Our amplifiers for small pick-and-place and packaging machines need a matching rotary AC servo motor: 50 W, 40 mm flange, with a built-in absolute encoder.
Machine builders will bolt it into existing mounts and use our existing cables.

1. Output: 0.16 N m continuous at 3000 rpm, 0.56 N m peak, 6000 rpm at most. The amplifier gives 200 V three-phase, 0.9 A rated and 3.2 A peak.
2. Rotor inertia no more than 0.05 kg cm².
3. Position: absolute, 22 bits a turn, on 5 V and a serial pair. Whole turns must be counted on the amplifier's 3.6 V battery when power is off.
4. Shaft load: 88 N sideways, 20 mm in front of the mounting face, together with 59 N along the shaft either way. Bearing life at least 15,000 h at 3000 rpm.
5. Mount: 40 mm square flange, pilot 30 h7 by 2.5 mm, two M4 bolts on a 46 mm circle, on one diagonal. Plain shaft 8 h6, ending 25 mm in front of the face, with at least 20 mm free for a coupling.
6. Room without plugs: 75 mm behind the mounting face, 45 mm wide, 23 mm below the axis and 32 mm above it. Mass up to 400 g.
7. Power plug: four 1 mm pins in a row, 3 mm apart, with M2 screws on 12 x 19 mm. Encoder plug: nine 0.6 mm pins on a 2 mm grid, with M2 screws on 10 x 9 mm.
8. Surroundings: up to 40 °C, on a plate that warms by 2 K per watt. IP65 with the plugs on, except where the shaft comes out.
9. Service: the encoder electronics can be changed without pressing anything off the shaft.
10. Volume 60,000 a year; factory cost no more than 60 euros.
11. We are a small-motor factory with our own tooling. We can't bend a stack of core sheets on edge once it is wound.

# The design

**What the amplifier and the belt ask**

1. *Torque per ampere.* Continuous duty needs 0.16 / 0.9 = 0.178 N m/A, and the peak 0.56 / 3.2 = 0.175. The core must therefore hardly saturate at 3.5 times rated current.
2. *Bearing loads.* The bearing centres lie 3 and 36.35 mm behind the mounting face. The side load puts 88 × 56.35 / 33.35 = 149 N on the front bearing and 61 N on the rear one.

**Copper between two mounting bolts**

3. *Core size.* The M4 heads cut into two corners of the body. A twelve-sided core, 36 mm across flats with a 23 mm bore, leaves about 1.2 mm of wall there and at the sides.
4. *Twelve teeth, ten poles.* The winding factor is 0.933. Eight poles give 0.866, and the same coils would then reach only 0.56 × 0.866 / 0.933 = 0.52 N m.
5. *Each tooth is wound alone, then the ring is closed.* A chain of teeth bent shut after winding is beyond our machines. In a closed ring a needle needs its own path through the slot. Wound free, 84 turns of 0.265 mm wire fill 61% of the coil space and lose 16 W hot, for an estimated 103 °C. If the needle cut the fill to 40%, the loss would be 24 W and the rise half as much again, about 135 °C. That is over the 130 °C of class B insulation. Tongues and grooves locate the teeth.
6. *End sheets.* Four sheets at each end of a tooth are 0.8 mm narrower a side. The skirts of the PBT insulators fit there without taking slot room.

**One moulding for frame, potting and inlet**

7. *Housing.* An aluminium tube would have the same 1.2 mm walls, and would still need potting and a machined seat for the power plug. Moulding a polyester compound (BMC, entered as bakelite) round the wound core does all this in one shot, which serves the cost aim. The grade must be filled to conduct heat, at about 1.2 W/m K.
8. *Earth.* Resin separates the metal ends, so a brass pin runs along the core. It is soldered to core and connection board, and its ends are pressed into flange and bracket.
9. *Connections.* A ring-shaped, four-layer FR4 board joins 24 coil terminals, four power pins and the earth pin. It replaces hand-wired joints, again for cost.

**A light rotor with a 0.39 mm gap**

10. *Surface magnets.* Two rows of ten neodymium magnets sit on sintered steel cores. Sixty cogging steps a turn are 6° apart, so shifting one row by 3° sets the rows against each other.
11. *Holding the magnets.* At 6000 rpm a 0.67 g magnet pulls 0.00067 × 628² × 0.0098 = 2.6 N. With 3 N from the peak torque, that is under 0.15 MPa on 44 mm² of glue, which structural adhesive carries even hot. A 0.1 mm stainless sleeve covers the magnets.
12. *Inertia.* A solid 22 mm in diameter and length, at 7.6 g/cm³, weighs 64 g and has ½ × 0.064 × 1.1² = 0.039 kg cm². Shaft ends, bearing rings and encoder parts add about 0.007.

**A shaft that stays put for the encoder**

13. *Shaft.* It is C45, hardened and ground. At the 8 mm root the side load gives 88 × 16.5 / 50.3 = 29 MPa. The 0.4 mm root radius raises this to about 55, against some 250 in fatigue for C45.
14. *The rear bearing fixes the shaft,* because the encoder's gap is there. A retainer with four screws clamps the outer ring of a 626 both ways. The front 6900 slides, under 17 N from a wave washer.
15. *Life.* The 626 carries 0.56 × 61 + 1.55 × (59 + 17) = 152 N equivalent. (2340 / 152)³ million turns last 20,000 h at 3000 rpm. The 6900, at a catalogue 2.7 kN, lasts 33,000 h under its 149 N.
16. *Steel flange, aluminium bracket.* With a 60 K rise, an aluminium flange would add 22 × 11e-6 × 60 = 0.015 mm of play to a seat that has 0.01. The mass limit allows steel. The rear ring is clamped, so the bracket can be die-cast A380.

**Twenty-two bits behind a hot winding**

17. *Optical disc.* One count is 2π × 8.2 / 2²² mm, or 12 nm, along the track. A simple magnetic chip doesn't resolve that, so a reflective glass disc does the fine reading. A ring magnet in the hub serves only the turn count.
18. *Centring.* The disc is glued while the shaft turns in its own bearings, true within 0.002 mm. One turn against a reference encoder then stores the error that is left.
19. *Carrier and shield.* A PPS carrier holds the board 2.7 mm from the disc. A drawn steel cup keeps stray fields from the turn counter.

**Two plugs and the seals**

20. *Both inlets stand on top.* On the rear face they would add to the length. On top they reach 29 mm above the axis.
21. *Seals.* An O-ring in each end face of the housing is squeezed from 1.2 to 0.95 mm. The cover's gasket bead is squeezed by 0.55 of 2.15 mm, set by four hard stops. The encoder receptacle is welded into the cover. The shaft passes the flange with 0.5 mm a side and no lip seal, which the brief permits.
22. *Service.* Four screws free the cover. Its six wires have a slack loop and a keyed plug, and two screws hold the board.

**Making**

- Flange: forged, turned, drilled, zinc plated. Pilot and shaft end are gauged.
- Bracket: die-cast with draft, then seat, register and threads machined, and painted.
- Housing: moulded over the stator, then both registers bored true to the core.
- Cover, receptacles, insulators (PBT-GF30) and carrier (PPS-GF40): injection moulded.
- Core sheets, balance rings, retainer: stamped. Shield: blanked and drawn.
- Rotor cores: sintered and reamed. Shaft: turned, hardened and ground. Encoder hub: turned. Sleeve: sawn tube. Both circuit boards: etched.
- Power pins, signal pins, terminals: cut or bent wire. Earth pin, tie screws and cover screws: cold headed.
- Gasket and plug seal: moulded NBR. Label: die-cut film.
- Bought: bearings, magnets, wire, slot liner, disc, O-rings, wave washer, inserts, small screws and washers, six-way plug and socket.

**Assembly**

1. Stack, insulate and wind each tooth; wrap and solder its ends.
2. Close the ring on a mandrel; solder on earth pin, board and power inlet; mould and bore the housing.
3. Press rings and cores on the shaft; bond magnets and sleeve; press on the front bearing.
4. Clamp the rear bearing in the bracket; press it on by its inner ring; fit the hub and its screw.
5. Lay the wave washer in the flange, press on the housing with its O-rings, guide in the rotor by its bracket, and tighten two tie screws.
6. Centre and glue the disc; fit magnet, carrier and board; store the angle error.
7. Lay on the gasket; plug in the harness; fit the cover; test; stick on the label.

**Check against the brief**

- Continuous torque: 0.9 × 0.185 = 0.167 N m by estimate, little above the target; to be tested. Peak: 0.56 N m is estimated with almost nothing to spare; to be tested. Core loss and bearing drag must first be worked out; if either torque falls short, core and magnets must grow longer, by no more than 2 mm if the inertia is to stay within 0.05 kg cm².
- 6000 rpm: the windings generate about 0.185 × 628 / 1.73 = 67 V between lines, well under 200 V; to be tested.
- Inertia: met, at most 0.046 kg cm² against 0.05.
- 22 bits and turn count: to be tested. The reader chip isn't drawn, and its type, package and pins aren't settled; they must be chosen to suit 5 V, the serial pair and the 3.6 V battery.
- Shaft loads and life: met by calculation, 20,000 h against 15,000; grease life at the rear bearing's heat is to be asked of its maker.
- Mount, shaft and plug patterns: met; 21 mm of the shaft is free for a coupling, against 20. Shrouds, keys and pin order must still be compared with the existing cables.
- Room: met, at 66.4 of 75 mm long, 40.1 of 45 wide over the gate scar, 20.5 of 23 below and 29 of 32 above. Mass: met, 340 g of 400.
- 40 °C on the given plate: to be tested. Estimates for the encoder board run from 67 to 82 °C, and its parts must be rated for at least 85 °C. This is the weakest point of putting the encoder behind the winding.
- IP65: to be tested.
- Service: met, but a new board needs its reader set and its angle error stored again.
- Volume: dies and moulds suit 60,000 a year. Winding 720,000 teeth and centring each disc still need cycle times and a machine count.
- Closing the wound core: met; no stack is bent.
- Cost: not costed; an estimate against the 60 euros is due before release. The moulded housing, the connection board and stock bearings serve it.

design.py (build123d, millimetres) builds the pieces and their assembly, and ends with product, the parts list, where each made piece names the folder of its shop programs. Its other words: bodies: what moves as one, the first standing still; joins: how the copies of a body hold; joints: a tree, each at 0 in the pose drawn; flexible: thin and springy; cables: drawn only; order: each copy with the way it comes from, and how far; show: about six seconds of the product at work; stands: false if it is held, hung or bolted down; mounted: what a wall, door or bench holds; carries: the load of its use; yearly: how many are made in a year; spec: the ratings, loads, sizes and flows of such a product; drives: what moves each axis; tools: tool points with their payload; tolerances: datums, sizes and fits that matter, by piece. Part 1 of 2:

FILE: design.py
"""Rotary AC servo motor: 40 mm flange, 50 W, 12 slots, 10 poles, 22-bit absolute encoder.

Pieces on the axis have Z along the shaft, Y up and X toward the far side. Names that end in _AT are
distances behind the mounting face, which is the datum of the flange, shaft, housing, bracket and cover.
"""
import functools
import math

from build123d import *


# ---- Frame
HALF = 20  # half the frame size
CORNER_R = 2.5
EDGE_R = 0.8
LEAD_IN = 0.3
REGISTER_PLAY, REGISTER_GAP = 0.04, 0.2  # across and along
MOUNT_PCD, MOUNT_HOLE = 46, 4.5  # 40 mm servo flange, for two M4 bolts
MOUNT = MOUNT_PCD / 2 * math.cos(math.radians(45))
MOUNT_HOLES = [(MOUNT, MOUNT), (-MOUNT, -MOUNT)]
TIE = 16.8
TIE_HOLES = [(-TIE, TIE), (TIE, -TIE)]
TIE_D, TIE_HOLE = 3, 3.6
TIE_SCREW = (TIE_D, 0.5, 37, 5.5, 2.2, 8)  # thread, pitch, length, head, head height, threaded length

# ---- Flange
FLANGE_T = 5
PILOT_D, PILOT_H, PILOT_BAND = 30, 2.5, 0.021  # 30 h7 pilot of the 40 mm servo flange
SHAFT_HOLE = 10.5
SPIGOT_D, SPIGOT_H = 26, 1.3

# ---- Bearings: bore, outside, width, inner ring's outside
FRONT_BEARING = (10, 22, 6, 13.8)  # 6900
REAR_BEARING = (6, 19, 6, 10.2)  # 626; C = 2340 N gives 20,000 h at 3000 rpm under both rated shaft loads and the preload
FLOOR_AT, NIP = 39.2, 0.15  # the rear bearing stands proud of the bracket's floor by more than its width's tolerance, so that the retainer clamps it
HUB_AT = FLOOR_AT + NIP
FRONT_BEARING_AT, REAR_BEARING_AT = 0, HUB_AT - REAR_BEARING[2]
JOURNAL_PRESS, SEAT_PLAY, SEAT_LEAD = 0.005, 0.01, 0.6  # k5 journals and H7 seats; the flange's lead-in also clears the rotor
FRONT_JOURNAL, REAR_JOURNAL = FRONT_BEARING[0] + JOURNAL_PRESS, REAR_BEARING[0] + JOURNAL_PRESS
FRONT_SEAT, REAR_SEAT = FRONT_BEARING[1] + SEAT_PLAY, REAR_BEARING[1] + SEAT_PLAY
FRONT_SHOULDER_AT = FRONT_BEARING_AT + FRONT_BEARING[2]
WAVE_OD, WAVE_ID, WAVE_T, WAVE_H = 21.6, 17.8, 0.25, 1.2  # preload washer at its working height
RETAINER_W, RETAINER_L, RETAINER_R, RETAINER_BORE, RETAINER_T = 20.6, 24.6, 5.5, 16.6, 0.8  # it lies between the encoder carrier's bosses
RETAINER_PCD, RETAINER_HOLE = 23.2, 2.2
RETAINER_SCREWS = [(RETAINER_PCD / 2 * math.cos(math.radians(a)), RETAINER_PCD / 2 * math.sin(math.radians(a))) for a in (60, 120, 240, 300)]

# ---- Stator: twelve single teeth, each wound before the ring is closed. u is radial, v across the tooth, and w the distance from a slot's middle
# 84 turns of 0.265 mm wire (0.297 over the enamel) lie in eight layers in a coil side of 7.6 mm2: 61 % copper, 4.9 ohm a phase, 0.185 N m an ampere when hot.
# At 0.9 A, in air of 40 C and on a plate of 2 K/W, the winding loses 16 W and reaches 103 C, and the encoder board 67 C.
TEETH, FIRST_TOOTH = 12, 15
TOOTH_PITCH = 360 / TEETH
SLOT_SLOPE = math.tan(math.radians(TOOTH_PITCH / 2))
SHEETS, END_SHEETS, SHEET_T, STACK_AT = 45, 4, 0.35, 9.8  # the sheets at each end are narrower by the insulator's skirt
STACK = SHEETS * SHEET_T
STACK_END = STACK_AT + STACK
STACK_MID = STACK_AT + STACK / 2
BORE = 23
TIP_U, YOKE_U, BACK_U = 12.3, 16.5, 18
TOOTH_V, TIP_V, SLOT_R = 1.5, 2.4, 0.25
TONGUE_U, TONGUE_H, TONGUE_R = 17.5, 0.35, 0.35  # tongue and groove between neighbouring teeth
SKIRT_T, SKIRT_L, SKIRT_GRIP = 0.8, 1.3, 0.06  # holds an insulator on its tooth and lies under the liner
FLARE_U, FLARE_V = 11.8, 1  # the end sheets' small tip, behind which the skirts catch
SADDLE_H, SADDLE_R = 0.8, 0.3
INNER_CHEEK_H, CHEEK_BORE, OUTER_CHEEK_H, OUTER_CHEEK_V, CHEEK_BACK = 2.2, 23.1, 3, 4.25, 17.9  # clear of the core's bore and back
LINER_T, LINER_PLAY = 0.125, 0.025
LINER_OVER, FLAP, NOTCH_V = 1.8, 3.2, 2  # the liner laps the skirts, the cheeks and itself: 2 mm of creepage from wire to core every way
COIL_U0, COIL_U1, COIL_V = TIP_U + LINER_T, YOKE_U - LINER_T, TOOTH_V + LINER_T
COIL_W = 2 * (LINER_T + LINER_PLAY)  # room for the liner's two flaps
MAGNET_WIRE, WRAP_H, LEAD_FROM = 0.3, 0.9, (15.5, 1.8, 2.7)  # three turns of each coil end round its terminal, and where the end leaves the coil
TERMINAL_U, TERMINAL_V, TERMINAL_D, TERMINAL_FOOT, TERMINAL_HOLE = 17.2, 3, 0.6, 0.9, 0.9  # its foot is that far above the core
TERMINALS = [(TERMINAL_U, -TERMINAL_V), (TERMINAL_U, TERMINAL_V)]
PAD_D, PAD_H = 1.2, 1  # the connection board rests on it
RING_BOARD_AT = STACK_END + OUTER_CHEEK_H + PAD_H
RING_BOARD_T, RING_BOARD_ID, RING_BOARD_U = 0.8, 25.8, 18.2
RING_BOARD_TAB = [(0, 21.6, 1), (-11.9, 21.6, 1), (-15.2, 13.6, 1)]  # for the power pins and the earth link, from 90 to 180 degrees
TAIL_END = RING_BOARD_AT + RING_BOARD_T + 0.5
TERMINAL_L = TAIL_END - STACK_END - TERMINAL_FOOT

# ---- Earth link: a pin along the core's back, whose knurled ends are pressed into flange and bracket, each inside an O-ring of its own
LINK_D, LINK_SEAT, LINK_GRIP, LINK_HOLE, LINK_ANGLE = 2.06, 2, 2.5, 2.3, 135
LINK_REAM_DEEP, LINK_DRILL, LINK_DRILL_DEEP = 3, 1.85, 3.5
LINK_RING, LINK_POCKET, LINK_POCKET_DEEP = (2, 1), 4.5, 0.8
LINK_U = BACK_U + LINK_D / 2
LINK = (LINK_U * math.cos(math.radians(LINK_ANGLE)), LINK_U * math.sin(math.radians(LINK_ANGLE)))

# ---- Rotor
POLES, ROW_SHIFT = 10, 3
CORE_D, ROW_L, RIB_W, RIB_H = 17.7, 9, 0.5, 0.4
MAGNET_CROWN, MAGNET_EDGE, MAGNET_ARC = 2, 1.5, 32
MAGNET_L, GLUE_LINE = 8.8, 0.05  # shorter than its core, so that no press load reaches it; 0.11 is left under the sleeve
ROTOR_SEAT, ROTOR_PRESS = 10, 0.03
BALANCE_D, BALANCE_T, BALANCE_PCD, BALANCE_HOLE, BALANCE_HOLES = 21.9, 2, 16, 1.8, 6
BALANCE_LEAD = 0.25  # coined lead-in for the sleeve
SLEEVE_D, SLEEVE_T = 22.225, 0.1  # 7/8 inch tube
ROTOR_AT = STACK_MID - ROW_L - BALANCE_T
ROTOR_L = 2 * (ROW_L + BALANCE_T)

# ---- Shaft
SHAFT_D, SHAFT_BAND, SHAFT_OUT, SHAFT_USABLE, SHAFT_CHAMFER, ROOT_R = 8, 0.009, 25, 21.5, 0.5, 0.4  # 8 h6 shaft end
COLLAR_D, COLLAR_END = 9.5, -0.9
SHOULDER_D, NECK_D, SHAFT_END = 12.5, 8.4, 43
RELIEF_W, RELIEF_DEEP = 1, 0.15  # for the grinding wheel
CENTRE_D, CENTRE_PILOT, CENTRE_DEEP = 4, 2, 4
HUB_SCREW_D, HUB_SCREW_PITCH, HUB_SCREW_L, HUB_TAP_DRILL, HUB_TAP_DEEP, HUB_DRILL_DEEP = 2.5, 0.45, 6, 2.05, 5.5, 7.5

# ---- Housing
HOUSING_END, HOUSING_DRAFT = 32.3, 0.5
RELIEF_R = 3.6  # room for the head of an M4 mounting bolt
RELIEF = MOUNT - RELIEF_R
PEDESTAL_AT, PEDESTAL_FAR, PEDESTAL_TOP, PEDESTAL_R = 13.8, 7.5, 23.2, 0.5
WELL_L, WELL_W, WELL_R, WELL_FLOOR = 10, 17, 2, 22
GATE_AT, GATE_END, GATE_LOW, GATE_HIGH, GATE_PROUD = 27.3, 30.4, 7.2, 16, 0.1
STEP_LOW, STEP_HIGH, STEP_DEEP = 4, 19, 0.2
O_RING_ID, O_RING_CORD, GROOVE_W, GROOVE_DEEP = 28, 1.2, 1.7, 0.95
LABEL_SIDE, LABEL_R, LABEL_T, LABEL_AT, LABEL_BASE = 15, 0.4, 0.1, 15.6, -4.6

# ---- Power receptacle
POWER_AT, POWER_OFFSET = 23.6, -6.2
SHROUD_L, SHROUD_W, SHROUD_TOP, SHROUD_WALL, SHROUD_FLOOR = 7, 13.6, 29, 0.8, 23.2
FOOT_L, FOOT_W = 7.6, 20
POWER_PIN_D, POWER_PIN_PITCH, POWER_PIN_TOP = 1, 3, 28
POWER_PIN_RUN, POWER_PIN_R, POWER_PIN_PAD_HOLE = 20.2, 1.4, 1.2
POWER_PINS = [POWER_OFFSET + (k - 1.5) * POWER_PIN_PITCH for k in range(4)]  # earth, U, V, W
PIN_CHAMFER = 0.15
NUT_D, NUT_L, NUT_THREAD = 3, 3, 2  # M2 inserts for the plugs' screws
POWER_NUTS = [(POWER_AT + a * 6, POWER_OFFSET + b * 9.5) for a in (-1, 1) for b in (-1, 1)]

# ---- Bracket
BRACKET_END, TIE_SEAT_AT, BRACKET_TAPER, CORE_DRAFT = 40.2, 37.5, 0.25, 4
BRACKET_NOTCH = (13.3, 14.4, 2.6)  # wall, ceiling and radius of the bolt relief at the rear face
POCKET_X, POCKET_Y, POCKET_R = 12, 12.4, 4  # room for a tie screw's head
LIP_L = 1.6
NOSE_D, NOSE_H, BEARING_STOP_D = 23.6, 2, 16.6
PLATE_T, BOSS_D, WEBS = 2.5, 23, 6
RIM_D, RIM_H, CARRIER_SEAT = 34.7, 2.3, 31
KEY_Y, KEY_R = 19.1, 2  # a nose on the rim: the cover and its gasket seat one way round only
CARRIER_SCREW, CARRIER_BOSS = 12.8, 4.4
CARRIER_SCREWS = [(-CARRIER_SCREW, 0), (CARRIER_SCREW, 0)]
CARRIER_KEY = (14.6 * math.cos(math.radians(60)), 14.6 * math.sin(math.radians(60)))  # a dowel clocks the carrier on the bracket
SMALL_D, SMALL_TAP_DRILL, SMALL_TAP_DEEP, SMALL_DRILL_DEEP = 2, 1.6, 5.2, 5.9  # M2 holes
RETAINER_SCREW = (SMALL_D, 0.4, 5, 4, 1.6, 5)  # ISO 7045
FLUTE_Y, FLUTE_W, FLUTE_DEEP = 9.6, 2.6, 0.35

# ---- Cover
GASKET_T = 0.8
REBATE_W, REBATE_DEEP = 0.95, 0.8  # in the cover's rim, for the gasket's bead
BEAD_LAND, BEAD_W, BEAD_H = 0.1, 0.8, 1.5
BEAD_LIP, SQUEEZE = 0.5, 0.55  # the bead's two lips are squeezed by a quarter of its height; rubber, stops and warp take 0.3 of that at most
STOP_X, STOP_Y, STOP_W, STOP_L, STOP_PLAY = 18.55, 9.5, 1.2, 4, 0.15  # the cover's screws bear on stops that set the gasket's squeeze
COVER_AT, LENGTH, COVER_DRAFT = BRACKET_END + GASKET_T, 66.4, 1.1
COVER_TOP, COVER_LOW, COVER_NOTCH = 21.3, 20.5, (13.6, 14.4, 2.5)
UNDER_SLOPE = 2.2  # the cover's underside rises from a lip at the seam
AXIS_H = COVER_LOW
TOWER_X, LEDGE_Y, LEDGE_SLOPE = 12.3, 12.8, 3.6
GUARD_AT, GUARD_T, GUARD_R = 45, 2.4, 2.5  # the second guard rib, under the far side
SHUT_OFF, POCKET_INSET = 3, 0.1  # the mould's halves shut along the walls of the pockets in front of the guard ribs
SCREW_SEAT_AT, SCREW_SEAT_X, SCREW_SEAT_Y, SCREW_SEAT_TOP = 63, 12.8, 6.7, 13.3
COVER_SCREWS = [(a * 17.1, b * 10.2) for a in (-1, 1) for b in (-1, 1)]
COVER_SCREW, COVER_HOLE = (SMALL_D, 0.4, 28, 3.5, 2, 8), 2.4
WASHER_ID, WASHER_OD, WASHER_T = 2.2, 5, 0.3
LOCK_ID, LOCK_OD, LOCK_T, LOCK_GAP = 2.1, 4.4, 0.5, 0.3
ROUND_R = 0.5
COVER_WALL, COVER_BORE, ROOM_DRAFT = 1.8, 35, 0.7
ROOM_END = SCREW_SEAT_AT - COVER_WALL
PLATFORM_TOP, PLATFORM_L, PLATFORM_W, WINDOW, WINDOW_R = 21.5, 21, 25, 10.2, 1.6  # under the receptacle
SHELF_Y = 19.9  # the platform overhangs the bolt relief, just clear of the bolt's head

# ---- Encoder receptacle
SIGNAL_AT, SIGNAL_OFFSET = 54.7, 4.9
SIGNAL_PLATE = (22.6, 26.6, 0.8, 2.5)  # length, width, height, corner
SIGNAL_STEP = (16.8, 18.2, 2.1, 2)
SIGNAL_BLOCK = (14.4, 13.4, 6.3, 1.5)
SIGNAL_WAIST, SIGNAL_LOBE, SIGNAL_MOUTH, SIGNAL_KEY = 10.4, 4.2, 7.2, 1.2
SIGNAL_SPIGOT, SIGNAL_SPIGOT_H, SIGNAL_SPIGOT_WALL = 10, 2, 1
SHEAR, WELD_DEEP = 0.25, 0.9  # ultrasonic shear joint: the spigot's band is that much wider a side than the cover's window, and melts that far into it
TRAP_W, TRAP_DEEP = 0.7, 0.6  # step round the window, which takes the melt
SIGNAL_NUTS = [(a * 5, b * 4.5) for a in (-1, 1) for b in (-1, 1)]
SIGNAL_PIN_D, SIGNAL_PIN_L, SIGNAL_PIN_TAIL, SIGNAL_PITCH = 0.6, 8.5, 2.5, 2
SIGNAL_PINS = [(a * SIGNAL_PITCH, b * SIGNAL_PITCH) for b in (-1, 0, 1) for a in (-1, 0, 1)]
SEAL_W, SEAL_H, SEAL_STRETCH = 1.1, 0.8, 0.3
PLUG_DRAFT = 0.5

# ---- Encoder
HUB_NOSE_D, HUB_PRESS, HUB_FLANGE_AT, HUB_FLANGE_T, HUB_WEB_T, HUB_HOLE = 8.4, 0.02, 44, 2, 1.2, 2.7
DISC_D, DISC_ID, DISC_T, TRACK_R = 20, 12, 1, 8.2
DISC_AT = HUB_FLANGE_AT + HUB_FLANGE_T
COUNT_OD, COUNT_ID, COUNT_T, COUNT_AT, GLUE_GAP = 10, 5, 3, 44.5, 0.1  # the gap inside the disc is the room to centre its track on the running shaft
CARRIER_H, CARRIER_WALL, CARRIER_HOLE, CARRIER_DRAFT, CARRIER_PLAY = 10.5, 1.4, 2.5, 1, 0.15
CARRIER_FOOT, FOOT_DRAFT = 4, 0.5  # the foot ends above the bracket's rim, so that parting line and gate lie outside the register
BOARD_SCREW = (SMALL_D, 0.4, 16, 4, 1.6, 16)  # ISO 7045
DOWEL_Y, DOWEL_D, DOWEL_H, DOWEL_HOLE = -13.9, 1.2, 1, 1.3  # clocks the board on its carrier
DOWEL_DEEP = 1.5
BOARD_AT = FLOOR_AT + CARRIER_H
BOARD_D, BOARD_T, BOARD_HOLE = 31, 1, 2.2
SOCKET, SOCKET_Y, SOCKET_WALL = (8, 2.9, 4.25), -7, 0.5  # JST SH, six ways
PLUG_W, PLUG_T, PLUG_H, WAYS, WAY_PITCH = 9, 2.8, 6.3, 6, 1  # over its grips, and the mated height
WIRE_D, WIRE_PITCH, LOOP_AT = 0.55, 0.7, 55
LOOP = [(-2, 12, -1, 0), (-10.5, 8.5, 0, -1), (-3, 5.5, 1, 0), (3, 2, 0, -1)]  # places and headings of the slack that lets the cover come off
SHIELD_D, SHIELD_H, SHIELD_T, SHIELD_R = 34.2, 17.5, 0.5, 2
SHIELD_WINDOW = (11, 9)  # across and along, for the harness


# ======== Outlines that several pieces share

def outline(corners):
    """A face through corners (x, y, radius)."""
    points, edges, spans = [Vector(x, y) for x, y, _ in corners], [], []
    for k, (here, (_, _, r)) in enumerate(zip(points, corners)):
        a, b = (points[k - 1] - here).normalized(), (points[(k + 1) % len(points)] - here).normalized()
        half = math.radians(a.get_angle(b)) / 2
        spans.append((here + a * r / math.tan(half), here + (a + b).normalized() * r * (1 / math.sin(half) - 1), here + b * r / math.tan(half)))
    for k, (start, middle, end) in enumerate(spans):
        if (start - spans[k - 1][2]).length > 1e-6:
            edges.append(Edge.make_line(spans[k - 1][2], start))
        if corners[k][2]:
            edges.append(Edge.make_three_point_arc(start, middle, end))
    face = Face(Wire(edges))
    return face if face.normal_at().Z > 0 else -face


def turned(corners, angle):
    c, s = math.cos(math.radians(angle)), math.sin(math.radians(angle))
    return [(x * c - y * s, x * s + y * c, r) for x, y, r in corners]


def station(z):
    return Plane.XY.offset(z)


def drafted(sketch, amount, angle):
    """A sketch extruded with its walls leaning in by angle (out, if negative), as true planes and cones."""
    solids = []
    for face in sketch.faces():
        way = face.normal_at() * amount
        prism = Solid.extrude(face, way)
        walls = [f for f in prism.faces() if abs(f.normal_at().dot(way.normalized())) < 0.5]
        solids.append(prism.draft(walls, Plane(face.center(), z_dir=way), angle))
    return solids


def frame_section(half, top, bottom, notch, tie="full", flute=False):
    """The body across the axis: a tie screw corner and a bolt relief on each side."""
    def side(high, low):
        corner = {"full": [(-half, high, CORNER_R)],
                  "pocket": [(-POCKET_X, high, EDGE_R), (-POCKET_X, POCKET_Y, POCKET_R), (-half, POCKET_Y, EDGE_R)],
                  "ledge": [(-TOWER_X, high, EDGE_R), (-TOWER_X, LEDGE_Y + LEDGE_SLOPE, EDGE_R), (-TOWER_X - LEDGE_SLOPE, LEDGE_Y, EDGE_R), (-half, LEDGE_Y, EDGE_R)]}[tie]
        groove = [(-half, FLUTE_Y + FLUTE_W / 2, EDGE_R), (FLUTE_DEEP - half, FLUTE_Y, CORNER_R), (-half, FLUTE_Y - FLUTE_W / 2, EDGE_R)] if flute else []
        return corner + groove + [(-half, -notch[1], EDGE_R), (-notch[0], -notch[1], notch[2]), (-notch[0], -low, EDGE_R)]
    return outline(side(top, bottom) + turned(side(bottom, top), 180))


def tie_pockets(floor, depth, draft, inset=0):
    """The room round both tie screw heads, widening away from its floor, which inset makes smaller."""
    far, x, y = HALF + 4, POCKET_X + inset, POCKET_Y + inset
    corners = [(-x, far, 0), (-x, y, POCKET_R), (-far, y, 0), (-far, far, 0)]
    with BuildPart(mode=Mode.PRIVATE) as room:
        with BuildSketch(station(floor), mode=Mode.PRIVATE) as shape:
            add([outline(corners), outline(turned(corners, 180))])
        add(drafted(shape.sketch, depth, -draft))
    return room.part


def core_pins(places, d, start, end, draft=0.5):
    """Moulded through holes: two tapered pins that meet in the middle."""
    waist = d / 2 - (end - start) / 2 * math.tan(math.radians(draft))
    with BuildPart() as pin:
        with BuildSketch(Plane.XZ):
            Polygon((0, start), (d / 2, start), (waist, (start + end) / 2), (d / 2, end), (0, end), align=None)
        revolve(axis=Axis.Z)
    return [Pos(x, y) * pin.part for x, y in places]


def link_seat(face, way):
    """The reamed blind hole for one end of the earth link; way is the direction into the metal."""
    r, drill = LINK_SEAT / 2, LINK_DRILL / 2
    with BuildPart() as hole:
        with BuildSketch(Plane.XZ):
            Polygon(*[(x, way * z) for x, z in ((0, 0), (r + LEAD_IN / 2, 0), (r, LEAD_IN / 2), (r, LINK_REAM_DEEP), (drill, LINK_REAM_DEEP), (drill, LINK_DRILL_DEEP),
                                                (0, LINK_DRILL_DEEP + 0.3 * LINK_DRILL))][::way], align=None)
        revolve(axis=Axis.Z)
    return Pos(*LINK, face) * hole.part


def upright(along, across, height):
    """Where a piece stands on the top face: its X runs along the shaft and its Z up."""
    return Location(Plane((across, height, along), x_dir=(0, 0, 1), z_dir=(0, 1, 0)))


TOOTH_PLACES = [Rot(0, 0, FIRST_TOOTH + k * TOOTH_PITCH) for k in range(TEETH)]
FRONT_END, REAR_END = Pos(0, 0, STACK_AT) * Rot(180, 0, 0), Pos(0, 0, STACK_END)
POWER_PLACE = upright(POWER_AT, POWER_OFFSET, POWER_PIN_RUN)
POWER_PIN_PLACES = [upright(POWER_AT, across, POWER_PIN_RUN) for across in POWER_PINS]
POWER_NUT_PLACES = [upright(along, across, PEDESTAL_TOP) for along, across in POWER_NUTS]
SIGNAL_PLACE = upright(SIGNAL_AT, SIGNAL_OFFSET, PLATFORM_TOP)


# ======== Flange and rotor

def make_flange():
    floor, end, seat = FRONT_BEARING_AT - WAVE_H, FLANGE_T + SPIGOT_H, FRONT_SEAT / 2
    pilot, spigot, earth = PILOT_D / 2, (SPIGOT_D - REGISTER_PLAY) / 2, link_seat(FLANGE_T, -1)
    with BuildPart() as flange:
        with BuildSketch():
            RectangleRounded(2 * HALF, 2 * HALF, CORNER_R)
        extrude(amount=FLANGE_T)
        with BuildSketch(Plane.XZ):  # pilot and spigot
            Polygon((0, -PILOT_H), (pilot - LEAD_IN, -PILOT_H), (pilot, LEAD_IN - PILOT_H), (pilot, FLANGE_T), (spigot, FLANGE_T),
                    (spigot, end - LEAD_IN), (spigot - LEAD_IN, end), (0, end), align=None)
        revolve(axis=Axis.Z)
        with BuildSketch(Plane.XZ):  # shaft passage and bearing seat
            Polygon((0, -PILOT_H), (SHAFT_HOLE / 2, -PILOT_H), (SHAFT_HOLE / 2, floor), (seat, floor), (seat, end - SEAT_LEAD), (seat + SEAT_LEAD, end), (0, end), align=None)
        revolve(axis=Axis.Z, mode=Mode.SUBTRACT)
        for places, d in ((MOUNT_HOLES, MOUNT_HOLE), (TIE_HOLES, TIE_D)):
            with Locations(Plane.XY.rotated((180, 0, 0))), Locations(*[(x, -y) for x, y in places]):
                CounterSinkHole(d / 2, d / 2 + LEAD_IN / 2, counter_sink_angle=90)
        add(earth, mode=Mode.SUBTRACT)
    return flange.part


def shaft_profile():
    """Radius, distance and corner radius, from the drive end to the encoder end."""
    out, collar, front, shoulder = SHAFT_D / 2, COLLAR_D / 2, FRONT_JOURNAL / 2, SHOULDER_D / 2
    seat, neck, rear = (ROTOR_SEAT + ROTOR_PRESS) / 2, NECK_D / 2, REAR_JOURNAL / 2
    root, seat_end = SHAFT_USABLE - SHAFT_OUT, ROTOR_AT + ROTOR_L + 2 * LEAD_IN

    def relief(r, at, way):
        return [(r, at + way * RELIEF_W, 0), (r - RELIEF_DEEP, at + way * RELIEF_W, 0), (r - RELIEF_DEEP, at, 0)][::-way]
    return [(out - SHAFT_CHAMFER, -SHAFT_OUT, 0), (out, SHAFT_CHAMFER - SHAFT_OUT, 0), (out, root, ROOT_R), (collar - LEAD_IN / 2, root, 0), (collar, root + LEAD_IN / 2, 0),
            (collar, COLLAR_END, 0), (front, COLLAR_END + 2 * LEAD_IN, 0), *relief(front, FRONT_SHOULDER_AT, -1), (shoulder, FRONT_SHOULDER_AT, 0),
            (shoulder, ROTOR_AT, 0), *relief(seat, ROTOR_AT, 1), (seat, seat_end - 2 * LEAD_IN, 0), (seat - LEAD_IN, seat_end, 0), (neck, seat_end, ROOT_R),
            (neck, REAR_BEARING_AT, 0), *relief(rear, REAR_BEARING_AT, 1), (rear, SHAFT_END - LEAD_IN, 0), (rear - LEAD_IN, SHAFT_END, 0)]


def make_shaft():
    cone = (CENTRE_D - CENTRE_PILOT) / 2 / math.tan(math.radians(30))
    with BuildPart() as shaft:
        with BuildSketch(Plane.XZ):
            add(outline([(0, -SHAFT_OUT, 0), *shaft_profile(), (0, SHAFT_END, 0)]))
        revolve(axis=Axis.Z)
        with BuildSketch(Plane.XZ):  # centre hole, 60 degrees
            with Locations((0, -SHAFT_OUT)):
                Polygon((0, 0), (CENTRE_D / 2, 0), (CENTRE_PILOT / 2, cone), (CENTRE_PILOT / 2, CENTRE_DEEP), (0, CENTRE_DEEP + 0.3 * CENTRE_PILOT), align=None)
        revolve(axis=Axis.Z, mode=Mode.SUBTRACT)
        with Locations((0, 0, SHAFT_END)):  # thread for the hub screw
            CounterSinkHole(HUB_SCREW_D / 2, HUB_SCREW_D / 2 + LEAD_IN, HUB_TAP_DEEP, 60)
            Hole(HUB_TAP_DRILL / 2, HUB_DRILL_DEEP)
    return shaft.part


def make_rotor_core():
    with BuildPart() as core:
        with BuildSketch():
            Circle(CORE_D / 2)
            with PolarLocations(CORE_D / 2, POLES, 180 / POLES):  # ribs that space the magnets
                Rectangle(2 * RIB_H, RIB_W)
            Circle(ROTOR_SEAT / 2, mode=Mode.SUBTRACT)
        extrude(amount=ROW_L)
        chamfer([e for e in core.edges().filter_by(GeomType.CIRCLE) if e.radius < CORE_D / 3], LEAD_IN)
    return core.part


def make_magnet():
    r, half = CORE_D / 2 + GLUE_LINE, math.radians(MAGNET_ARC / 2)
    inner, outer = [[(size * math.cos(half), way * size * math.sin(half)) for way in (-1, 1)] for size in (r, r + MAGNET_EDGE)]
    with BuildPart() as magnet:
        with BuildSketch():
            with BuildLine():
                ThreePointArc(inner[0], (r, 0), inner[1])
                ThreePointArc(outer[0], (r + MAGNET_CROWN, 0), outer[1])
                Line(inner[0], outer[0])
                Line(inner[1], outer[1])
            make_face()
        extrude(amount=MAGNET_L, dir=(0, 0, 1))
    return magnet.part


def make_balance_ring():
    with BuildPart() as ring:
        with BuildSketch():
            Circle(BALANCE_D / 2)
            Circle(ROTOR_SEAT / 2, mode=Mode.SUBTRACT)
            with PolarLocations(BALANCE_PCD / 2, BALANCE_HOLES):  # for balancing putty
                Circle(BALANCE_HOLE / 2, mode=Mode.SUBTRACT)
        extrude(amount=BALANCE_T)
        chamfer(ring.faces().sort_by(Axis.Z)[-1].outer_wire().edges(), BALANCE_LEAD)
    return ring.part


def plain_ring(outside, inside, length):
    with BuildPart() as ring:
        with BuildSketch():
            Circle(outside / 2)
            Circle(inside / 2, mode=Mode.SUBTRACT)
        extrude(amount=length)
    return ring.part


def make_bearing_retainer():
    with BuildPart() as plate:
        with BuildSketch():
            RectangleRounded(RETAINER_W, RETAINER_L, RETAINER_R)
            Circle(RETAINER_BORE / 2, mode=Mode.SUBTRACT)
            with Locations(*RETAINER_SCREWS):
                Circle(RETAINER_HOLE / 2, mode=Mode.SUBTRACT)
        extrude(amount=RETAINER_T)
    return plate.part


def make_magnet_sleeve():
    return plain_ring(SLEEVE_D, SLEEVE_D - 2 * SLEEVE_T, ROTOR_L)


# ======== Stator

def beside_slot(u, w, radius=0):
    """The corner at u that lies w from the middle of the slot on the tooth's +v side."""
    return u, u * SLOT_SLOPE - w * math.hypot(1, SLOT_SLOPE), radius


def both_sides(corners):
    return corners + [(u, -v, r) for u, v, r in reversed(corners)]


def tooth_corners(inset=0):
    """A tooth with its share of the yoke: a tongue on one side and a groove on the other. inset takes an end sheet's walls back from the slots."""
    tip_u, tip_v = (FLARE_U, FLARE_V) if inset else (TIP_U, TIP_V)
    wall, floor, mouth = TOOTH_V - inset, YOKE_U + inset, math.sqrt(BORE ** 2 / 4 - tip_v ** 2)

    def side(tongue):
        return [(mouth, tip_v, 0), (tip_u, tip_v, 0), (TIP_U, wall, SLOT_R), (floor, wall, SLOT_R + inset),
                beside_slot(floor, -tongue * inset / (TONGUE_U - YOKE_U)), beside_slot(TONGUE_U, -tongue, TONGUE_R), beside_slot(BACK_U, 0)]
    return side(TONGUE_H) + [(u, -v, r) for u, v, r in reversed(side(-TONGUE_H))] + [(BORE ** 2 / 4 / mouth, 0, BORE / 2)]


def tooth_sheet(inset):
    with BuildPart() as sheet:
        with BuildSketch():
            add(outline(tooth_corners(inset)))
        extrude(amount=SHEET_T)
    return sheet.part


def make_lamination():
    return tooth_sheet(0)


def make_end_lamination():
    return tooth_sheet(SKIRT_T)


def liner_path(inset):
    """A face of the film, inset from its outside: the inner flap, the tip, the tooth, the yoke and the outer flap."""
    r, tip, floor, wall, lean = SLOT_R - inset, TIP_U + inset, YOKE_U - inset, TOOTH_V + inset, math.radians(TOOTH_PITCH / 2)
    inner, outer = COIL_W - LINER_T + inset, LINER_PLAY + inset
    reach, shift = FLAP * math.cos(lean), inset * math.sin(lean)
    return [beside_slot(TIP_U + reach + shift, inner), beside_slot(tip, inner, r), (tip, wall, r), (floor, wall, r), beside_slot(floor, outer, r), beside_slot(YOKE_U - reach + shift, outer)]


def make_slot_liner():
    """It wraps one side of a coil. Its ends are notched where the wire turns over the saddle."""
    with BuildPart() as liner:
        with BuildSketch():
            add(outline(liner_path(0) + liner_path(LINER_T)[::-1]))
        extrude(amount=STACK / 2 + LINER_OVER, both=True)
        with Locations(*[(0, 0, end * (STACK / 2 + SADDLE_H - SADDLE_R + LINER_OVER)) for end in (-1, 1)]):
            Box(2 * BACK_U, 2 * NOTCH_V, 2 * LINER_OVER, mode=Mode.SUBTRACT)
    return liner.part


@functools.cache
def make_front_insulator():
    wall, flare, floor, inside = TOOTH_V - SKIRT_T - SKIRT_GRIP / 2, FLARE_V - SKIRT_GRIP / 2, YOKE_U + SKIRT_T, CHEEK_BORE / 2 - 1
    skirt = [(inside, TIP_V, 0), (TIP_U, TIP_V, 0), (TIP_U, TOOTH_V, SLOT_R), (YOKE_U, TOOTH_V, SLOT_R), (YOKE_U, OUTER_CHEEK_V, 0), (floor, OUTER_CHEEK_V, 0),
             (floor, wall, SLOT_R + SKIRT_T), (TIP_U, wall, SLOT_R), (FLARE_U, flare, 0), (inside, flare, 0)]
    with BuildPart() as cap:
        with BuildSketch():  # skirts, which grip the end sheets
            add([outline(skirt), outline([(u, -v, r) for u, v, r in skirt])])
            Circle(CHEEK_BORE / 2, mode=Mode.SUBTRACT)
        extrude(amount=-SKIRT_L)
        chamfer([e for face in cap.faces().group_by(Axis.Z)[0] for e in face.edges()], LEAD_IN / 2)
        with BuildSketch(Plane.YZ.offset(TIP_U)):  # saddle under the coil's end
            add(outline([(-TOOTH_V, 0, 0), (TOOTH_V, 0, 0), (TOOTH_V, SADDLE_H, SADDLE_R), (-TOOTH_V, SADDLE_H, SADDLE_R)]))
        extrude(amount=YOKE_U - TIP_U)
        with BuildSketch():  # cheeks
            add(outline(both_sides([beside_slot(inside, COIL_W), beside_slot(TIP_U, COIL_W)])))
            Circle(CHEEK_BORE / 2, mode=Mode.SUBTRACT)
        extrude(amount=INNER_CHEEK_H)
        with Locations((YOKE_U, 0)):
            Box(CHEEK_BACK - YOKE_U, 2 * OUTER_CHEEK_V, OUTER_CHEEK_H, align=(Align.MIN, Align.CENTER, Align.MIN))
    return cap.part


@functools.cache
def make_coil_terminal():
    with BuildPart() as pin:
        Cylinder(TERMINAL_D / 2, TERMINAL_L, align=(Align.CENTER, Align.CENTER, Align.MIN))
        chamfer(pin.edges().filter_by(GeomType.CIRCLE), PIN_CHAMFER)
    return pin.part


def coil_terminals():
    """Both terminals as they stand in a rear insulator."""
    return [Pos(u, v, TERMINAL_FOOT) * make_coil_terminal() for u, v in TERMINALS]


@functools.cache
def rear_insulator_body():
    """The front insulator with a pad for the connection board."""
    cap = make_front_insulator()
    with BuildPart() as rear:
        add(cap)
        with Locations((TERMINAL_U, 0, OUTER_CHEEK_H)):
            Cylinder(PAD_D / 2, PAD_H, align=(Align.CENTER, Align.CENTER, Align.MIN))
    return rear.part


def make_rear_insulator():
    body, pins = rear_insulator_body(), coil_terminals()
    with BuildPart() as rear:
        add(body)
        add(pins, mode=Mode.SUBTRACT)
    return rear.part


def winding(start, end):
    """The outside of a coil from u = start to end; it thickens toward the yoke."""
    thick = beside_slot(start, COIL_W)[1] - COIL_V
    with BuildPart() as coil:
        with BuildSketch(Plane.YZ.offset(start), mode=Mode.PRIVATE) as shape:
            RectangleRounded(2 * (COIL_V + thick), STACK + 2 * (SADDLE_H + thick), SADDLE_R + thick)
        add(drafted(shape.sketch, end - start, -TOOTH_PITCH / 2))
    return coil.part


def make_coil():
    body, rest = winding(COIL_U0, COIL_U1), STACK / 2 + OUTER_CHEEK_H
    with BuildPart() as coil:
        add(body)
        with BuildSketch(Plane.YZ.offset(COIL_U0)):
            RectangleRounded(2 * COIL_V, STACK + 2 * SADDLE_H, SADDLE_R)
        extrude(amount=COIL_U1 - COIL_U0, mode=Mode.SUBTRACT)
        chamfer([e for face in coil.faces().filter_by(Axis.X) for e in face.edges()], LINER_T)
        for u, v in TERMINALS:  # each end crosses the cheek and is wrapped round its terminal
            start, end = Vector(LEAD_FROM[0], math.copysign(LEAD_FROM[1], v), STACK / 2 + LEAD_FROM[2]), Vector(u, v, rest + WRAP_H - 0.7 * MAGNET_WIRE)
            with BuildSketch(Plane(start, z_dir=end - start)):
                Circle(MAGNET_WIRE / 2)
            extrude(amount=(end - start).length)
        with Locations(*[(u, v, rest) for u, v in TERMINALS]):
            Cylinder(TERMINAL_D / 2 + MAGNET_WIRE, WRAP_H, align=(Align.CENTER, Align.CENTER, Align.MIN))
            Cylinder(TERMINAL_D / 2 + 0.01, WRAP_H, align=(Align.CENTER, Align.CENTER, Align.MIN), mode=Mode.SUBTRACT)
    return coil.part


def ring_board_section():
    corner = (RING_BOARD_U * math.hypot(1, SLOT_SLOPE), 0, 1)
    with BuildSketch(mode=Mode.PRIVATE) as board:
        add(outline([turned([corner], 180 + k * TOOTH_PITCH)[0] for k in range(TEETH - 2)] + RING_BOARD_TAB))
        Circle(RING_BOARD_ID / 2, mode=Mode.SUBTRACT)
    return board.sketch


def make_connection_board():
    section = ring_board_section()
    with BuildPart() as board:
        with BuildSketch():
            add(section)
            with PolarLocations(0, TEETH, FIRST_TOOTH), Locations(*TERMINALS):
                Circle(TERMINAL_HOLE / 2, mode=Mode.SUBTRACT)
            with Locations(*[(across, POWER_PIN_RUN) for across in POWER_PINS]):
                Circle(POWER_PIN_PAD_HOLE / 2, mode=Mode.SUBTRACT)
            with Locations(LINK):
                Circle(LINK_HOLE / 2, mode=Mode.SUBTRACT)
        extrude(amount=RING_BOARD_T)
    return board.part


def link_profile():
    """Radius and distance, from the flange's end to the bracket's."""
    r, front, rear = LINK_D / 2, FLANGE_T - LINK_GRIP, HOUSING_END + LINK_GRIP
    return [(0, front), (r - LEAD_IN, front), (r, front + 2 * LEAD_IN), (r, rear - 2 * LEAD_IN), (r - LEAD_IN, rear), (0, rear)]


@functools.cache
def make_earth_link():
    with BuildPart() as link:
        with BuildSketch(Plane.XZ):
            Polygon(*link_profile(), align=None)
        revolve(axis=Axis.Z)
    return link.part


@functools.cache
def make_power_pin():
    top, run = POWER_PIN_TOP - POWER_PIN_RUN, TAIL_END - POWER_AT
    with BuildPart() as pin:
        with BuildLine(Plane.XZ) as path:
            FilletPolyline((0, top), (0, 0), (run, 0), radius=POWER_PIN_R)
        with BuildSketch(station(top)):
            Circle(POWER_PIN_D / 2)
        sweep(path=path.line)
        chamfer([e for face in pin.faces().filter_by(GeomType.PLANE) for e in face.edges()], PIN_CHAMFER)
    return pin.part


def power_pins():
    """The four pins as they stand in the receptacle."""
    return [Pos(0, across - POWER_OFFSET) * make_power_pin() for across in POWER_PINS]


@functools.cache
def power_shroud(hollow=True):
    foot = WELL_FLOOR - POWER_PIN_RUN
    with BuildPart() as body:
        with BuildSketch():  # its ends lie under the housing's resin
            RectangleRounded(FOOT_L, FOOT_W, 1)
        extrude(amount=foot)
        with BuildSketch(station(foot), mode=Mode.PRIVATE) as shape:
            RectangleRounded(SHROUD_L, SHROUD_W, LEAD_IN)
        add(drafted(shape.sketch, SHROUD_TOP - WELL_FLOOR, PLUG_DRAFT))
        if hollow:
            with BuildSketch(station(SHROUD_TOP - POWER_PIN_RUN), mode=Mode.PRIVATE) as shape:
                RectangleRounded(SHROUD_L - 2 * SHROUD_WALL, SHROUD_W - 2 * SHROUD_WALL, LEAD_IN)
                with Locations((SHROUD_L / 2 - SHROUD_WALL, -POWER_PIN_PITCH)):  # key beside the earth pin
                    Rectangle(2 * SHROUD_WALL, SHROUD_WALL, mode=Mode.SUBTRACT)
            add(drafted(shape.sketch, SHROUD_FLOOR - SHROUD_TOP, PLUG_DRAFT), mode=Mode.SUBTRACT)
    return body.part


def make_power_receptacle():
    shroud, pins = power_shroud(), power_pins()
    with BuildPart() as receptacle:
        add(shroud)
        add(pins, mode=Mode.SUBTRACT)
    return receptacle.part


@functools.cache
def wound_stator():
    """All that stands in the housing's mould. The resin that is pressed into the slots' mouths and the fine gaps round coils and liners isn't drawn"""
    coil, board, nut = winding(TIP_U, YOKE_U), ring_board_section(), Solid.make_cylinder(NUT_D / 2, NUT_L, station(-NUT_L))
    others = [Pos(*LINK) * make_earth_link(), POWER_PLACE * power_shroud(False),
              *[place * make_power_pin() for place in POWER_PIN_PLACES], *[place * nut for place in POWER_NUT_PLACES]]
    teeth = [place * piece for place in TOOTH_PLACES for piece in (Pos(0, 0, STACK_MID) * coil, *[REAR_END * pin for pin in coil_terminals()])]
    with BuildPart() as stator:
        for outside, over in ((BACK_U, LINER_OVER), (TIP_U, INNER_CHEEK_H)):
            with BuildSketch(station(STACK_AT - over)):  # the core to the liners' ends, and the inner cheeks
                RegularPolygon(outside, TEETH, major_radius=False)
                Circle(BORE / 2, mode=Mode.SUBTRACT)
            extrude(amount=STACK + 2 * over)
        for inside, start, end in ((YOKE_U, STACK_AT - OUTER_CHEEK_H, STACK_AT), (LEAD_FROM[0] - MAGNET_WIRE, STACK_END, RING_BOARD_AT)):
            with BuildSketch(station(start)):  # the ring of front cheeks, and the coil ends under the board
                RegularPolygon(BACK_U, TEETH, major_radius=False)
                RegularPolygon(inside, TEETH, major_radius=False, mode=Mode.SUBTRACT)
            extrude(amount=end - start)
        with BuildSketch(station(STACK_AT - OUTER_CHEEK_H)):  # the solder along the earth link
            with PolarLocations(BACK_U, 1, LINK_ANGLE):
                Rectangle(LINK_D / 2, 0.9 * LINK_D, align=(Align.MIN, Align.CENTER))
        extrude(amount=RING_BOARD_AT - STACK_AT + OUTER_CHEEK_H)
        with BuildSketch(station(RING_BOARD_AT)):
            add(board)
        extrude(amount=RING_BOARD_T)
        add(teeth)
        add(others)
    return stator.part


def rotor_room():
    """The resin's bore, which stands back from the teeth's tips."""
    with BuildSketch(station(FLANGE_T), mode=Mode.PRIVATE) as shape:
        Circle(BORE / 2)
    return drafted(shape.sketch, HOUSING_END - FLANGE_T, -HOUSING_DRAFT)

@functools.cache
def housing_body():
    """The moulding as it would be without the stator in it."""
    bore, ties = rotor_room(), core_pins(TIE_HOLES, TIE_HOLE, FLANGE_T, HOUSING_END)
    with BuildPart() as pedestal:
        with BuildSketch(station(HOUSING_END), mode=Mode.PRIVATE) as shape:
            with Locations((-HALF, HALF - 2 * CORNER_R)):
                Rectangle(HALF + PEDESTAL_FAR, 4 * CORNER_R, align=(Align.MIN, Align.MIN))
        add(drafted(shape.sketch, PEDESTAL_AT - HOUSING_END, HOUSING_DRAFT))
        split(bisect_by=Plane.XZ.offset(-PEDESTAL_TOP), keep=Keep.TOP)
        top = pedestal.faces().sort_by(Axis.Y)[-1].edges().sort_by(Axis.Z)[:-1]
        fillet(top + pedestal.faces().sort_by(Axis.Z)[0].edges().sort_by(Axis.X)[-1:], PEDESTAL_R)
    with BuildPart() as body:
        with BuildSketch(station(HOUSING_END), mode=Mode.PRIVATE) as shape:
            add(frame_section(HALF, HALF, HALF, (RELIEF, RELIEF, RELIEF_R)))
        add(drafted(shape.sketch, FLANGE_T - HOUSING_END, HOUSING_DRAFT))
        add(pedestal.part)
        with BuildSketch(Plane(upright(POWER_AT, POWER_OFFSET, WELL_FLOOR))):  # well for the plug's seal
            RectangleRounded(WELL_L, WELL_W, WELL_R)
        extrude(amount=PEDESTAL_TOP - WELL_FLOOR, mode=Mode.SUBTRACT)
        with BuildSketch(Plane.YZ.offset(-HALF - GATE_PROUD)):  # scar of the gate
            add(outline([(GATE_LOW, GATE_END, 0), (GATE_LOW, GATE_AT, 1), (GATE_HIGH - 1, GATE_AT, 1), (GATE_HIGH, GATE_END, 0)]))
        extrude(amount=1)
        with Locations((-HALF, STEP_LOW, GATE_END)):  # shallow step behind the gate
            Box(2 * STEP_DEEP, STEP_HIGH - STEP_LOW, HOUSING_END - GATE_END, align=(Align.CENTER, Align.MIN, Align.MIN), mode=Mode.SUBTRACT)
        add(bore, mode=Mode.SUBTRACT)
        for face, way, r, deep in ((FLANGE_T, 1, SPIGOT_D / 2, SPIGOT_H + REGISTER_GAP), (HOUSING_END, -1, NOSE_D / 2, NOSE_H + REGISTER_GAP)):
            with BuildSketch(Plane.XZ):  # registers for flange and bracket; their chamfers clear the spigots' root radii
                Polygon(*[(x, face + way * z) for x, z in ((0, 0), (r + LEAD_IN, 0), (r, LEAD_IN), (r, deep), (0, deep))][::way], align=None)
            revolve(axis=Axis.Z, mode=Mode.SUBTRACT)
        for face in (FLANGE_T, HOUSING_END):
            with BuildSketch(station(face)):
                Circle(O_RING_ID / 2 + GROOVE_W)
                Circle(O_RING_ID / 2, mode=Mode.SUBTRACT)
            extrude(amount=GROOVE_DEEP, both=True, mode=Mode.SUBTRACT)
            with Locations((*LINK, face)):
                Cylinder(LINK_POCKET / 2, 2 * LINK_POCKET_DEEP, mode=Mode.SUBTRACT)
        add(ties, mode=Mode.SUBTRACT)
    return body.part


def make_housing():
    body, stator = housing_body(), wound_stator()
    with BuildPart() as housing:
        add(body)
        add(stator, mode=Mode.SUBTRACT)
    return housing.part


def label_corners():
    high = LABEL_SIDE * math.sin(math.radians(60))
    return [(-LABEL_SIDE / 2, 0, LABEL_R), (LABEL_SIDE / 2, 0, LABEL_R), (0, high, LABEL_R)]


def make_label():
    with BuildPart() as label:
        with BuildSketch():
            add(outline(label_corners()))
        extrude(amount=LABEL_T)
    return label.part


# ======== Bracket

@functools.cache
def bracket_hollow(stock=0):
    """The cored room round the bearing boss, between the webs."""
    floor, slope = HOUSING_END + PLATE_T, math.tan(math.radians(CORE_DRAFT))
    deep, wall = FLOOR_AT - floor, CARRIER_SEAT / 2 - 0.4
    with BuildPart() as room:
        with BuildSketch(station(floor), mode=Mode.PRIVATE) as shape:
            Circle(wall - deep * slope)
            Circle(BOSS_D / 2 + deep * slope, mode=Mode.SUBTRACT)
            with PolarLocations(CARRIER_SCREW, WEBS):  # each web takes a screw
                Rectangle(BOSS_D / 2, CARRIER_BOSS + 2 * deep * slope, mode=Mode.SUBTRACT)
            fillet(shape.vertices(), EDGE_R)
        add(drafted(shape.sketch, deep + stock, -CORE_DRAFT))
        fillet([e for face in room.faces().group_by(Axis.Z)[0] for e in face.edges()], ROUND_R)
    return room.part


def rim_section():
    """A circle with a nose at the top."""
    r, centre = RIM_D / 2, Vector(0, KEY_Y - KEY_R)
    lean = math.acos((r - KEY_R) / centre.Y)
    left, right = [Vector(side * math.sin(lean), math.cos(lean)) for side in (-1, 1)]
    return Face(Wire([Edge.make_three_point_arc(left * r, (0, -r), right * r), Edge.make_line(right * r, centre + right * KEY_R),
                      Edge.make_three_point_arc(centre + right * KEY_R, (0, KEY_Y), centre + left * KEY_R), Edge.make_line(centre + left * KEY_R, left * r)]))


@functools.cache
def bracket_body():
    """The outside of the casting, with the rim that centres the cover."""
    pockets = tie_pockets(TIE_SEAT_AT, BRACKET_END - TIE_SEAT_AT, 2)
    with BuildPart() as body:
        with BuildSketch(station(HOUSING_END)):
            add(frame_section(*[HALF - BRACKET_TAPER] * 3, (RELIEF, RELIEF, RELIEF_R), flute=True))
        with BuildSketch(station(BRACKET_END)):
            add(frame_section(HALF, HALF, HALF, BRACKET_NOTCH, flute=True))
        loft(ruled=True)
        with BuildSketch(station(BRACKET_END), mode=Mode.PRIVATE) as shape:  # lips that meet the cover's top and underside
            for high, angle in ((COVER_TOP, 0), (COVER_LOW, 180)):
                add(outline(turned([(-TOWER_X, HALF - 2, 0), (BRACKET_NOTCH[0] - 0.1, HALF - 2, 0), (BRACKET_NOTCH[0] - 0.1, high, 1.2), (-TOWER_X, high, 1.2)], angle)))
        add(drafted(shape.sketch, -LIP_L, 20))
        add(pockets, mode=Mode.SUBTRACT)
        add(drafted(station(BRACKET_END) * rim_section(), RIM_H, 3))
    return body.part


def make_bracket():
    body, hollow, earth = bracket_body(), bracket_hollow(), link_seat(HOUSING_END, 1)
    front, nose, seat, stop = HOUSING_END - NOSE_H, (NOSE_D - REGISTER_PLAY) / 2, REAR_SEAT / 2, BEARING_STOP_D / 2
    with BuildPart() as bracket:
        add(body)
        with BuildSketch(Plane.XZ):  # nose that enters the stator's bore
            Polygon((0, front), (nose - LEAD_IN, front), (nose, front + LEAD_IN), (nose, HOUSING_END), (0, HOUSING_END), align=None)
        revolve(axis=Axis.Z)
        with BuildSketch(Plane.XZ):  # bearing seat, floor and register for the encoder carrier
            Polygon((0, front), (stop, front), (stop, REAR_BEARING_AT), (seat, REAR_BEARING_AT), (seat, FLOOR_AT - LEAD_IN), (seat + LEAD_IN, FLOOR_AT), (CARRIER_SEAT / 2, FLOOR_AT),
                    (CARRIER_SEAT / 2, BRACKET_END + RIM_H - LEAD_IN), (CARRIER_SEAT / 2 + LEAD_IN, BRACKET_END + RIM_H), (0, BRACKET_END + RIM_H), align=None)
        revolve(axis=Axis.Z, mode=Mode.SUBTRACT)
        add([hollow, earth], mode=Mode.SUBTRACT)
        with Locations(station(BRACKET_END)):
            with Locations(*TIE_HOLES):
                Hole(TIE_HOLE / 2)
            with Locations(*COVER_SCREWS):
                Hole(SMALL_D / 2)
        with Locations(station(FLOOR_AT)):
            with Locations(*CARRIER_SCREWS, *RETAINER_SCREWS):
                Hole(SMALL_D / 2, SMALL_TAP_DEEP)
                Hole(SMALL_TAP_DRILL / 2, SMALL_DRILL_DEEP)
            with Locations(CARRIER_KEY):
                Hole(DOWEL_HOLE / 2, DOWEL_DEEP)
    return bracket.part


# ======== Encoder

def hub_profile():
    """Outside and inside as (radius, height above the nose's face)."""
    nose, collar, bore, pocket = HUB_NOSE_D / 2, (DISC_ID - GLUE_GAP) / 2, (REAR_JOURNAL - HUB_PRESS) / 2, COUNT_OD / 2 + GLUE_GAP
    under, seat, floor = HUB_FLANGE_AT - HUB_AT, DISC_AT - HUB_AT, COUNT_AT - HUB_AT
    top, cone = seat + DISC_T, collar - nose
    outside = [(nose, 0), (nose, under - cone), (collar, under), (DISC_D / 2, under), (DISC_D / 2, seat), (collar, seat), (collar, top - LEAD_IN), (collar - LEAD_IN, top)]
    inside = [(pocket, top), (pocket, floor), (HUB_HOLE / 2, floor), (HUB_HOLE / 2, floor - HUB_WEB_T), (bore, floor - HUB_WEB_T), (bore, LEAD_IN), (bore + LEAD_IN, 0)]
    return outside, inside


def make_encoder_hub():
    outside, inside = hub_profile()
    with BuildPart() as hub:
        with BuildSketch(Plane.XZ):
            Polygon(*outside, *inside, align=None)
        revolve(axis=Axis.Z)
    return hub.part


def make_code_disc():
    """The bore's edges are ground off, so that the glass lies flat beside the root radius of the hub's collar."""
    with BuildPart() as disc:
        with BuildSketch():
            Circle(DISC_D / 2)
            Circle(DISC_ID / 2, mode=Mode.SUBTRACT)
        extrude(amount=DISC_T)
        chamfer(disc.edges().filter_by(GeomType.CIRCLE).group_by(SortBy.RADIUS)[0], LEAD_IN)
    return disc.part


def make_encoder_carrier():
    outer = (CARRIER_SEAT - CARRIER_PLAY) / 2
    holes = core_pins(CARRIER_SCREWS, CARRIER_HOLE, 0, CARRIER_H)
    with BuildPart() as carrier:
        with BuildSketch(station(CARRIER_FOOT), mode=Mode.PRIVATE) as widest:
            Circle(outer)
        add(drafted(widest.sketch, -CARRIER_FOOT, FOOT_DRAFT))  # foot in the bracket's register
        add(drafted(widest.sketch, CARRIER_H - CARRIER_FOOT, CARRIER_DRAFT))
        with BuildSketch(mode=Mode.PRIVATE) as room:
            Circle(outer - CARRIER_WALL)
            with Locations(*CARRIER_SCREWS):
                Circle(CARRIER_BOSS / 2, mode=Mode.SUBTRACT)
            with Locations((0, DOWEL_Y)):
                Circle(DOWEL_D, mode=Mode.SUBTRACT)
            fillet(room.vertices(), EDGE_R)
        add(drafted(room.sketch, CARRIER_H, CARRIER_DRAFT), mode=Mode.SUBTRACT)
        add(holes, mode=Mode.SUBTRACT)
        with BuildSketch(station(CARRIER_H), mode=Mode.PRIVATE) as shape:
            with Locations((0, DOWEL_Y)):
                Circle(DOWEL_D / 2)
        add(drafted(shape.sketch, DOWEL_H, 5))
        chamfer(carrier.faces().sort_by(Axis.Z)[0].outer_wire().edges(), LEAD_IN)
        with BuildSketch(station(LEAD_IN), mode=Mode.PRIVATE) as shape:
            with Locations(CARRIER_KEY):
                Circle(DOWEL_D / 2)
        add(drafted(shape.sketch, -DOWEL_H - LEAD_IN, 2))
    return carrier.part


def make_encoder_board():
    with BuildPart() as board:
        with BuildSketch():
            Circle(BOARD_D / 2)
            with Locations(*CARRIER_SCREWS):
                Circle(BOARD_HOLE / 2, mode=Mode.SUBTRACT)
            with Locations((0, DOWEL_Y)):
                Circle(DOWEL_HOLE / 2, mode=Mode.SUBTRACT)
        extrude(amount=BOARD_T)
    return board.part


def plug_section(tight=0):
    """The plug's nose, with a key at one corner."""
    x, y = SOCKET[0] / 2 - SOCKET_WALL + tight / 2, SOCKET[1] / 2 - SOCKET_WALL
    return outline([(-x, -y, 0), (x, -y, 0), (x, 0, 0), (x - SOCKET_WALL, 0, 0), (x - SOCKET_WALL, y, 0), (-x, y, 0)])


def make_board_socket():
    with BuildPart() as socket:
        Box(*SOCKET, align=(Align.CENTER, Align.CENTER, Align.MIN))
        extrude(station(SOCKET[2]) * plug_section(), amount=1 - SOCKET[2], mode=Mode.SUBTRACT)
    return socket.part


def make_harness_plug():
    with BuildPart() as plug:
        extrude(station(SOCKET[2]) * plug_section(0.03), amount=1 - SOCKET[2])  # friction lock
        with Locations((0, 0, SOCKET[2])):
            Box(PLUG_W, PLUG_T, PLUG_H - SOCKET[2], align=(Align.CENTER, Align.CENTER, Align.MIN))
    return plug.part


def shield_cup(inset, height):
    with BuildPart() as cup:
        with BuildSketch(Plane.XZ):
            add(outline([(0, inset, 0), (SHIELD_D / 2 - inset, inset, SHIELD_R - inset), (SHIELD_D / 2 - inset, height, 0), (0, height, 0)]))
        revolve(axis=Axis.Z)
    return cup.part


def make_shield():
    outside, inside = shield_cup(0, SHIELD_H), shield_cup(SHIELD_T, SHIELD_H)
    with BuildPart() as shield:
        add(outside)
        add(inside, mode=Mode.SUBTRACT)
        with BuildSketch(Plane.XZ):  # window under the receptacle
            with Locations((SIGNAL_OFFSET, ROOM_END - SIGNAL_AT + SHIELD_T)):
                RectangleRounded(*SHIELD_WINDOW, 1.5)
        extrude(amount=SHIELD_D, mode=Mode.SUBTRACT)
    return shield.part


# ======== Cover

def cover_mouth(grow=0):
    """The inner edge of the cover's rim."""
    wall, r = COVER_WALL - grow, 1.5 + grow
    near, far, high, low = POCKET_X - wall, COVER_NOTCH[0] - wall, COVER_TOP - wall, HALF - wall
    with BuildSketch(mode=Mode.PRIVATE) as mouth:
        Circle(COVER_BORE / 2 + grow)
        add(outline([(-near, 0, 0), (far, 0, 0), (far, high, r), (-near, high, r)]))
        add(outline([(near, 0, 0), (-far, 0, 0), (-far, -low, r), (near, -low, r)]))
    return mouth.sketch


def cover_stops(grow=0):
    """A pad beside each screw, outside the gasket's bead."""
    with BuildSketch(mode=Mode.PRIVATE) as pads:
        with GridLocations(2 * STOP_X, 2 * STOP_Y, 2, 2):
            RectangleRounded(STOP_W + 2 * grow, STOP_L + 2 * grow, LEAD_IN + grow)
    return pads.sketch


def make_gasket():
    """A flat frame with a tall bead, which stands in the cover's rebate and has a lip at each end."""
    middle, windows = BEAD_LAND + BEAD_W / 2, cover_stops(STOP_PLAY)
    bead, lip = [cover_mouth(middle + width / 2) - cover_mouth(middle - width / 2) for width in (BEAD_W, BEAD_LIP)]
    mouth = cover_mouth(BEAD_LAND)
    with BuildPart() as gasket:
        with BuildSketch():
            add(frame_section(HALF, COVER_TOP, COVER_LOW, COVER_NOTCH, "pocket"))
            add([mouth, windows], mode=Mode.SUBTRACT)
            with Locations(*COVER_SCREWS):
                Circle(WASHER_ID / 2, mode=Mode.SUBTRACT)
        extrude(amount=GASKET_T)
        extrude(bead, amount=BEAD_H)
        extrude(station(-SQUEEZE / 2) * lip, amount=GASKET_T + REBATE_DEEP + SQUEEZE)
    return gasket.part


@functools.cache
def cover_room():
    mouth, rebate, high, low = cover_mouth(), cover_mouth(REBATE_W), COVER_TOP - COVER_WALL, HALF - COVER_WALL
    arm, post = SCREW_SEAT_Y - COVER_WALL, POCKET_X - 1.5 * COVER_WALL
    with BuildPart() as room:
        with BuildSketch(station(COVER_AT), mode=Mode.PRIVATE) as shape:
            add(mouth)
        add(drafted(shape.sketch, ROOM_END - COVER_AT, ROOM_DRAFT))
        extrude(station(COVER_AT) * rebate, amount=REBATE_DEEP)
        with BuildSketch(station(ROOM_END), mode=Mode.PRIVATE) as cross:  # between the screw seats
            Rectangle(2 * (COVER_BORE / 2 - 1.2), 2 * arm)
            with Locations((0, (high - low) / 2)):
                Rectangle(2 * post, high + low - 1)
            fillet(cross.vertices(), 1.5)
        add(drafted(cross.sketch, LENGTH - SCREW_SEAT_AT, 2))
    return room.part


def round_window(grow):
    """The outline of the cover's window, grown all round."""
    half = WINDOW / 2 + grow
    return outline([(a * half, b * half, WINDOW_R + grow) for a, b in ((1, 1), (-1, 1), (-1, -1), (1, -1))])


def window_room():
    with BuildPart() as room:
        with BuildSketch(Plane(SIGNAL_PLACE)):
            add(round_window(0))
        extrude(amount=-2 * COVER_WALL)
        with BuildSketch(Plane(SIGNAL_PLACE)):
            add(round_window(TRAP_W))
        extrude(amount=-TRAP_DEEP)
    return room.part
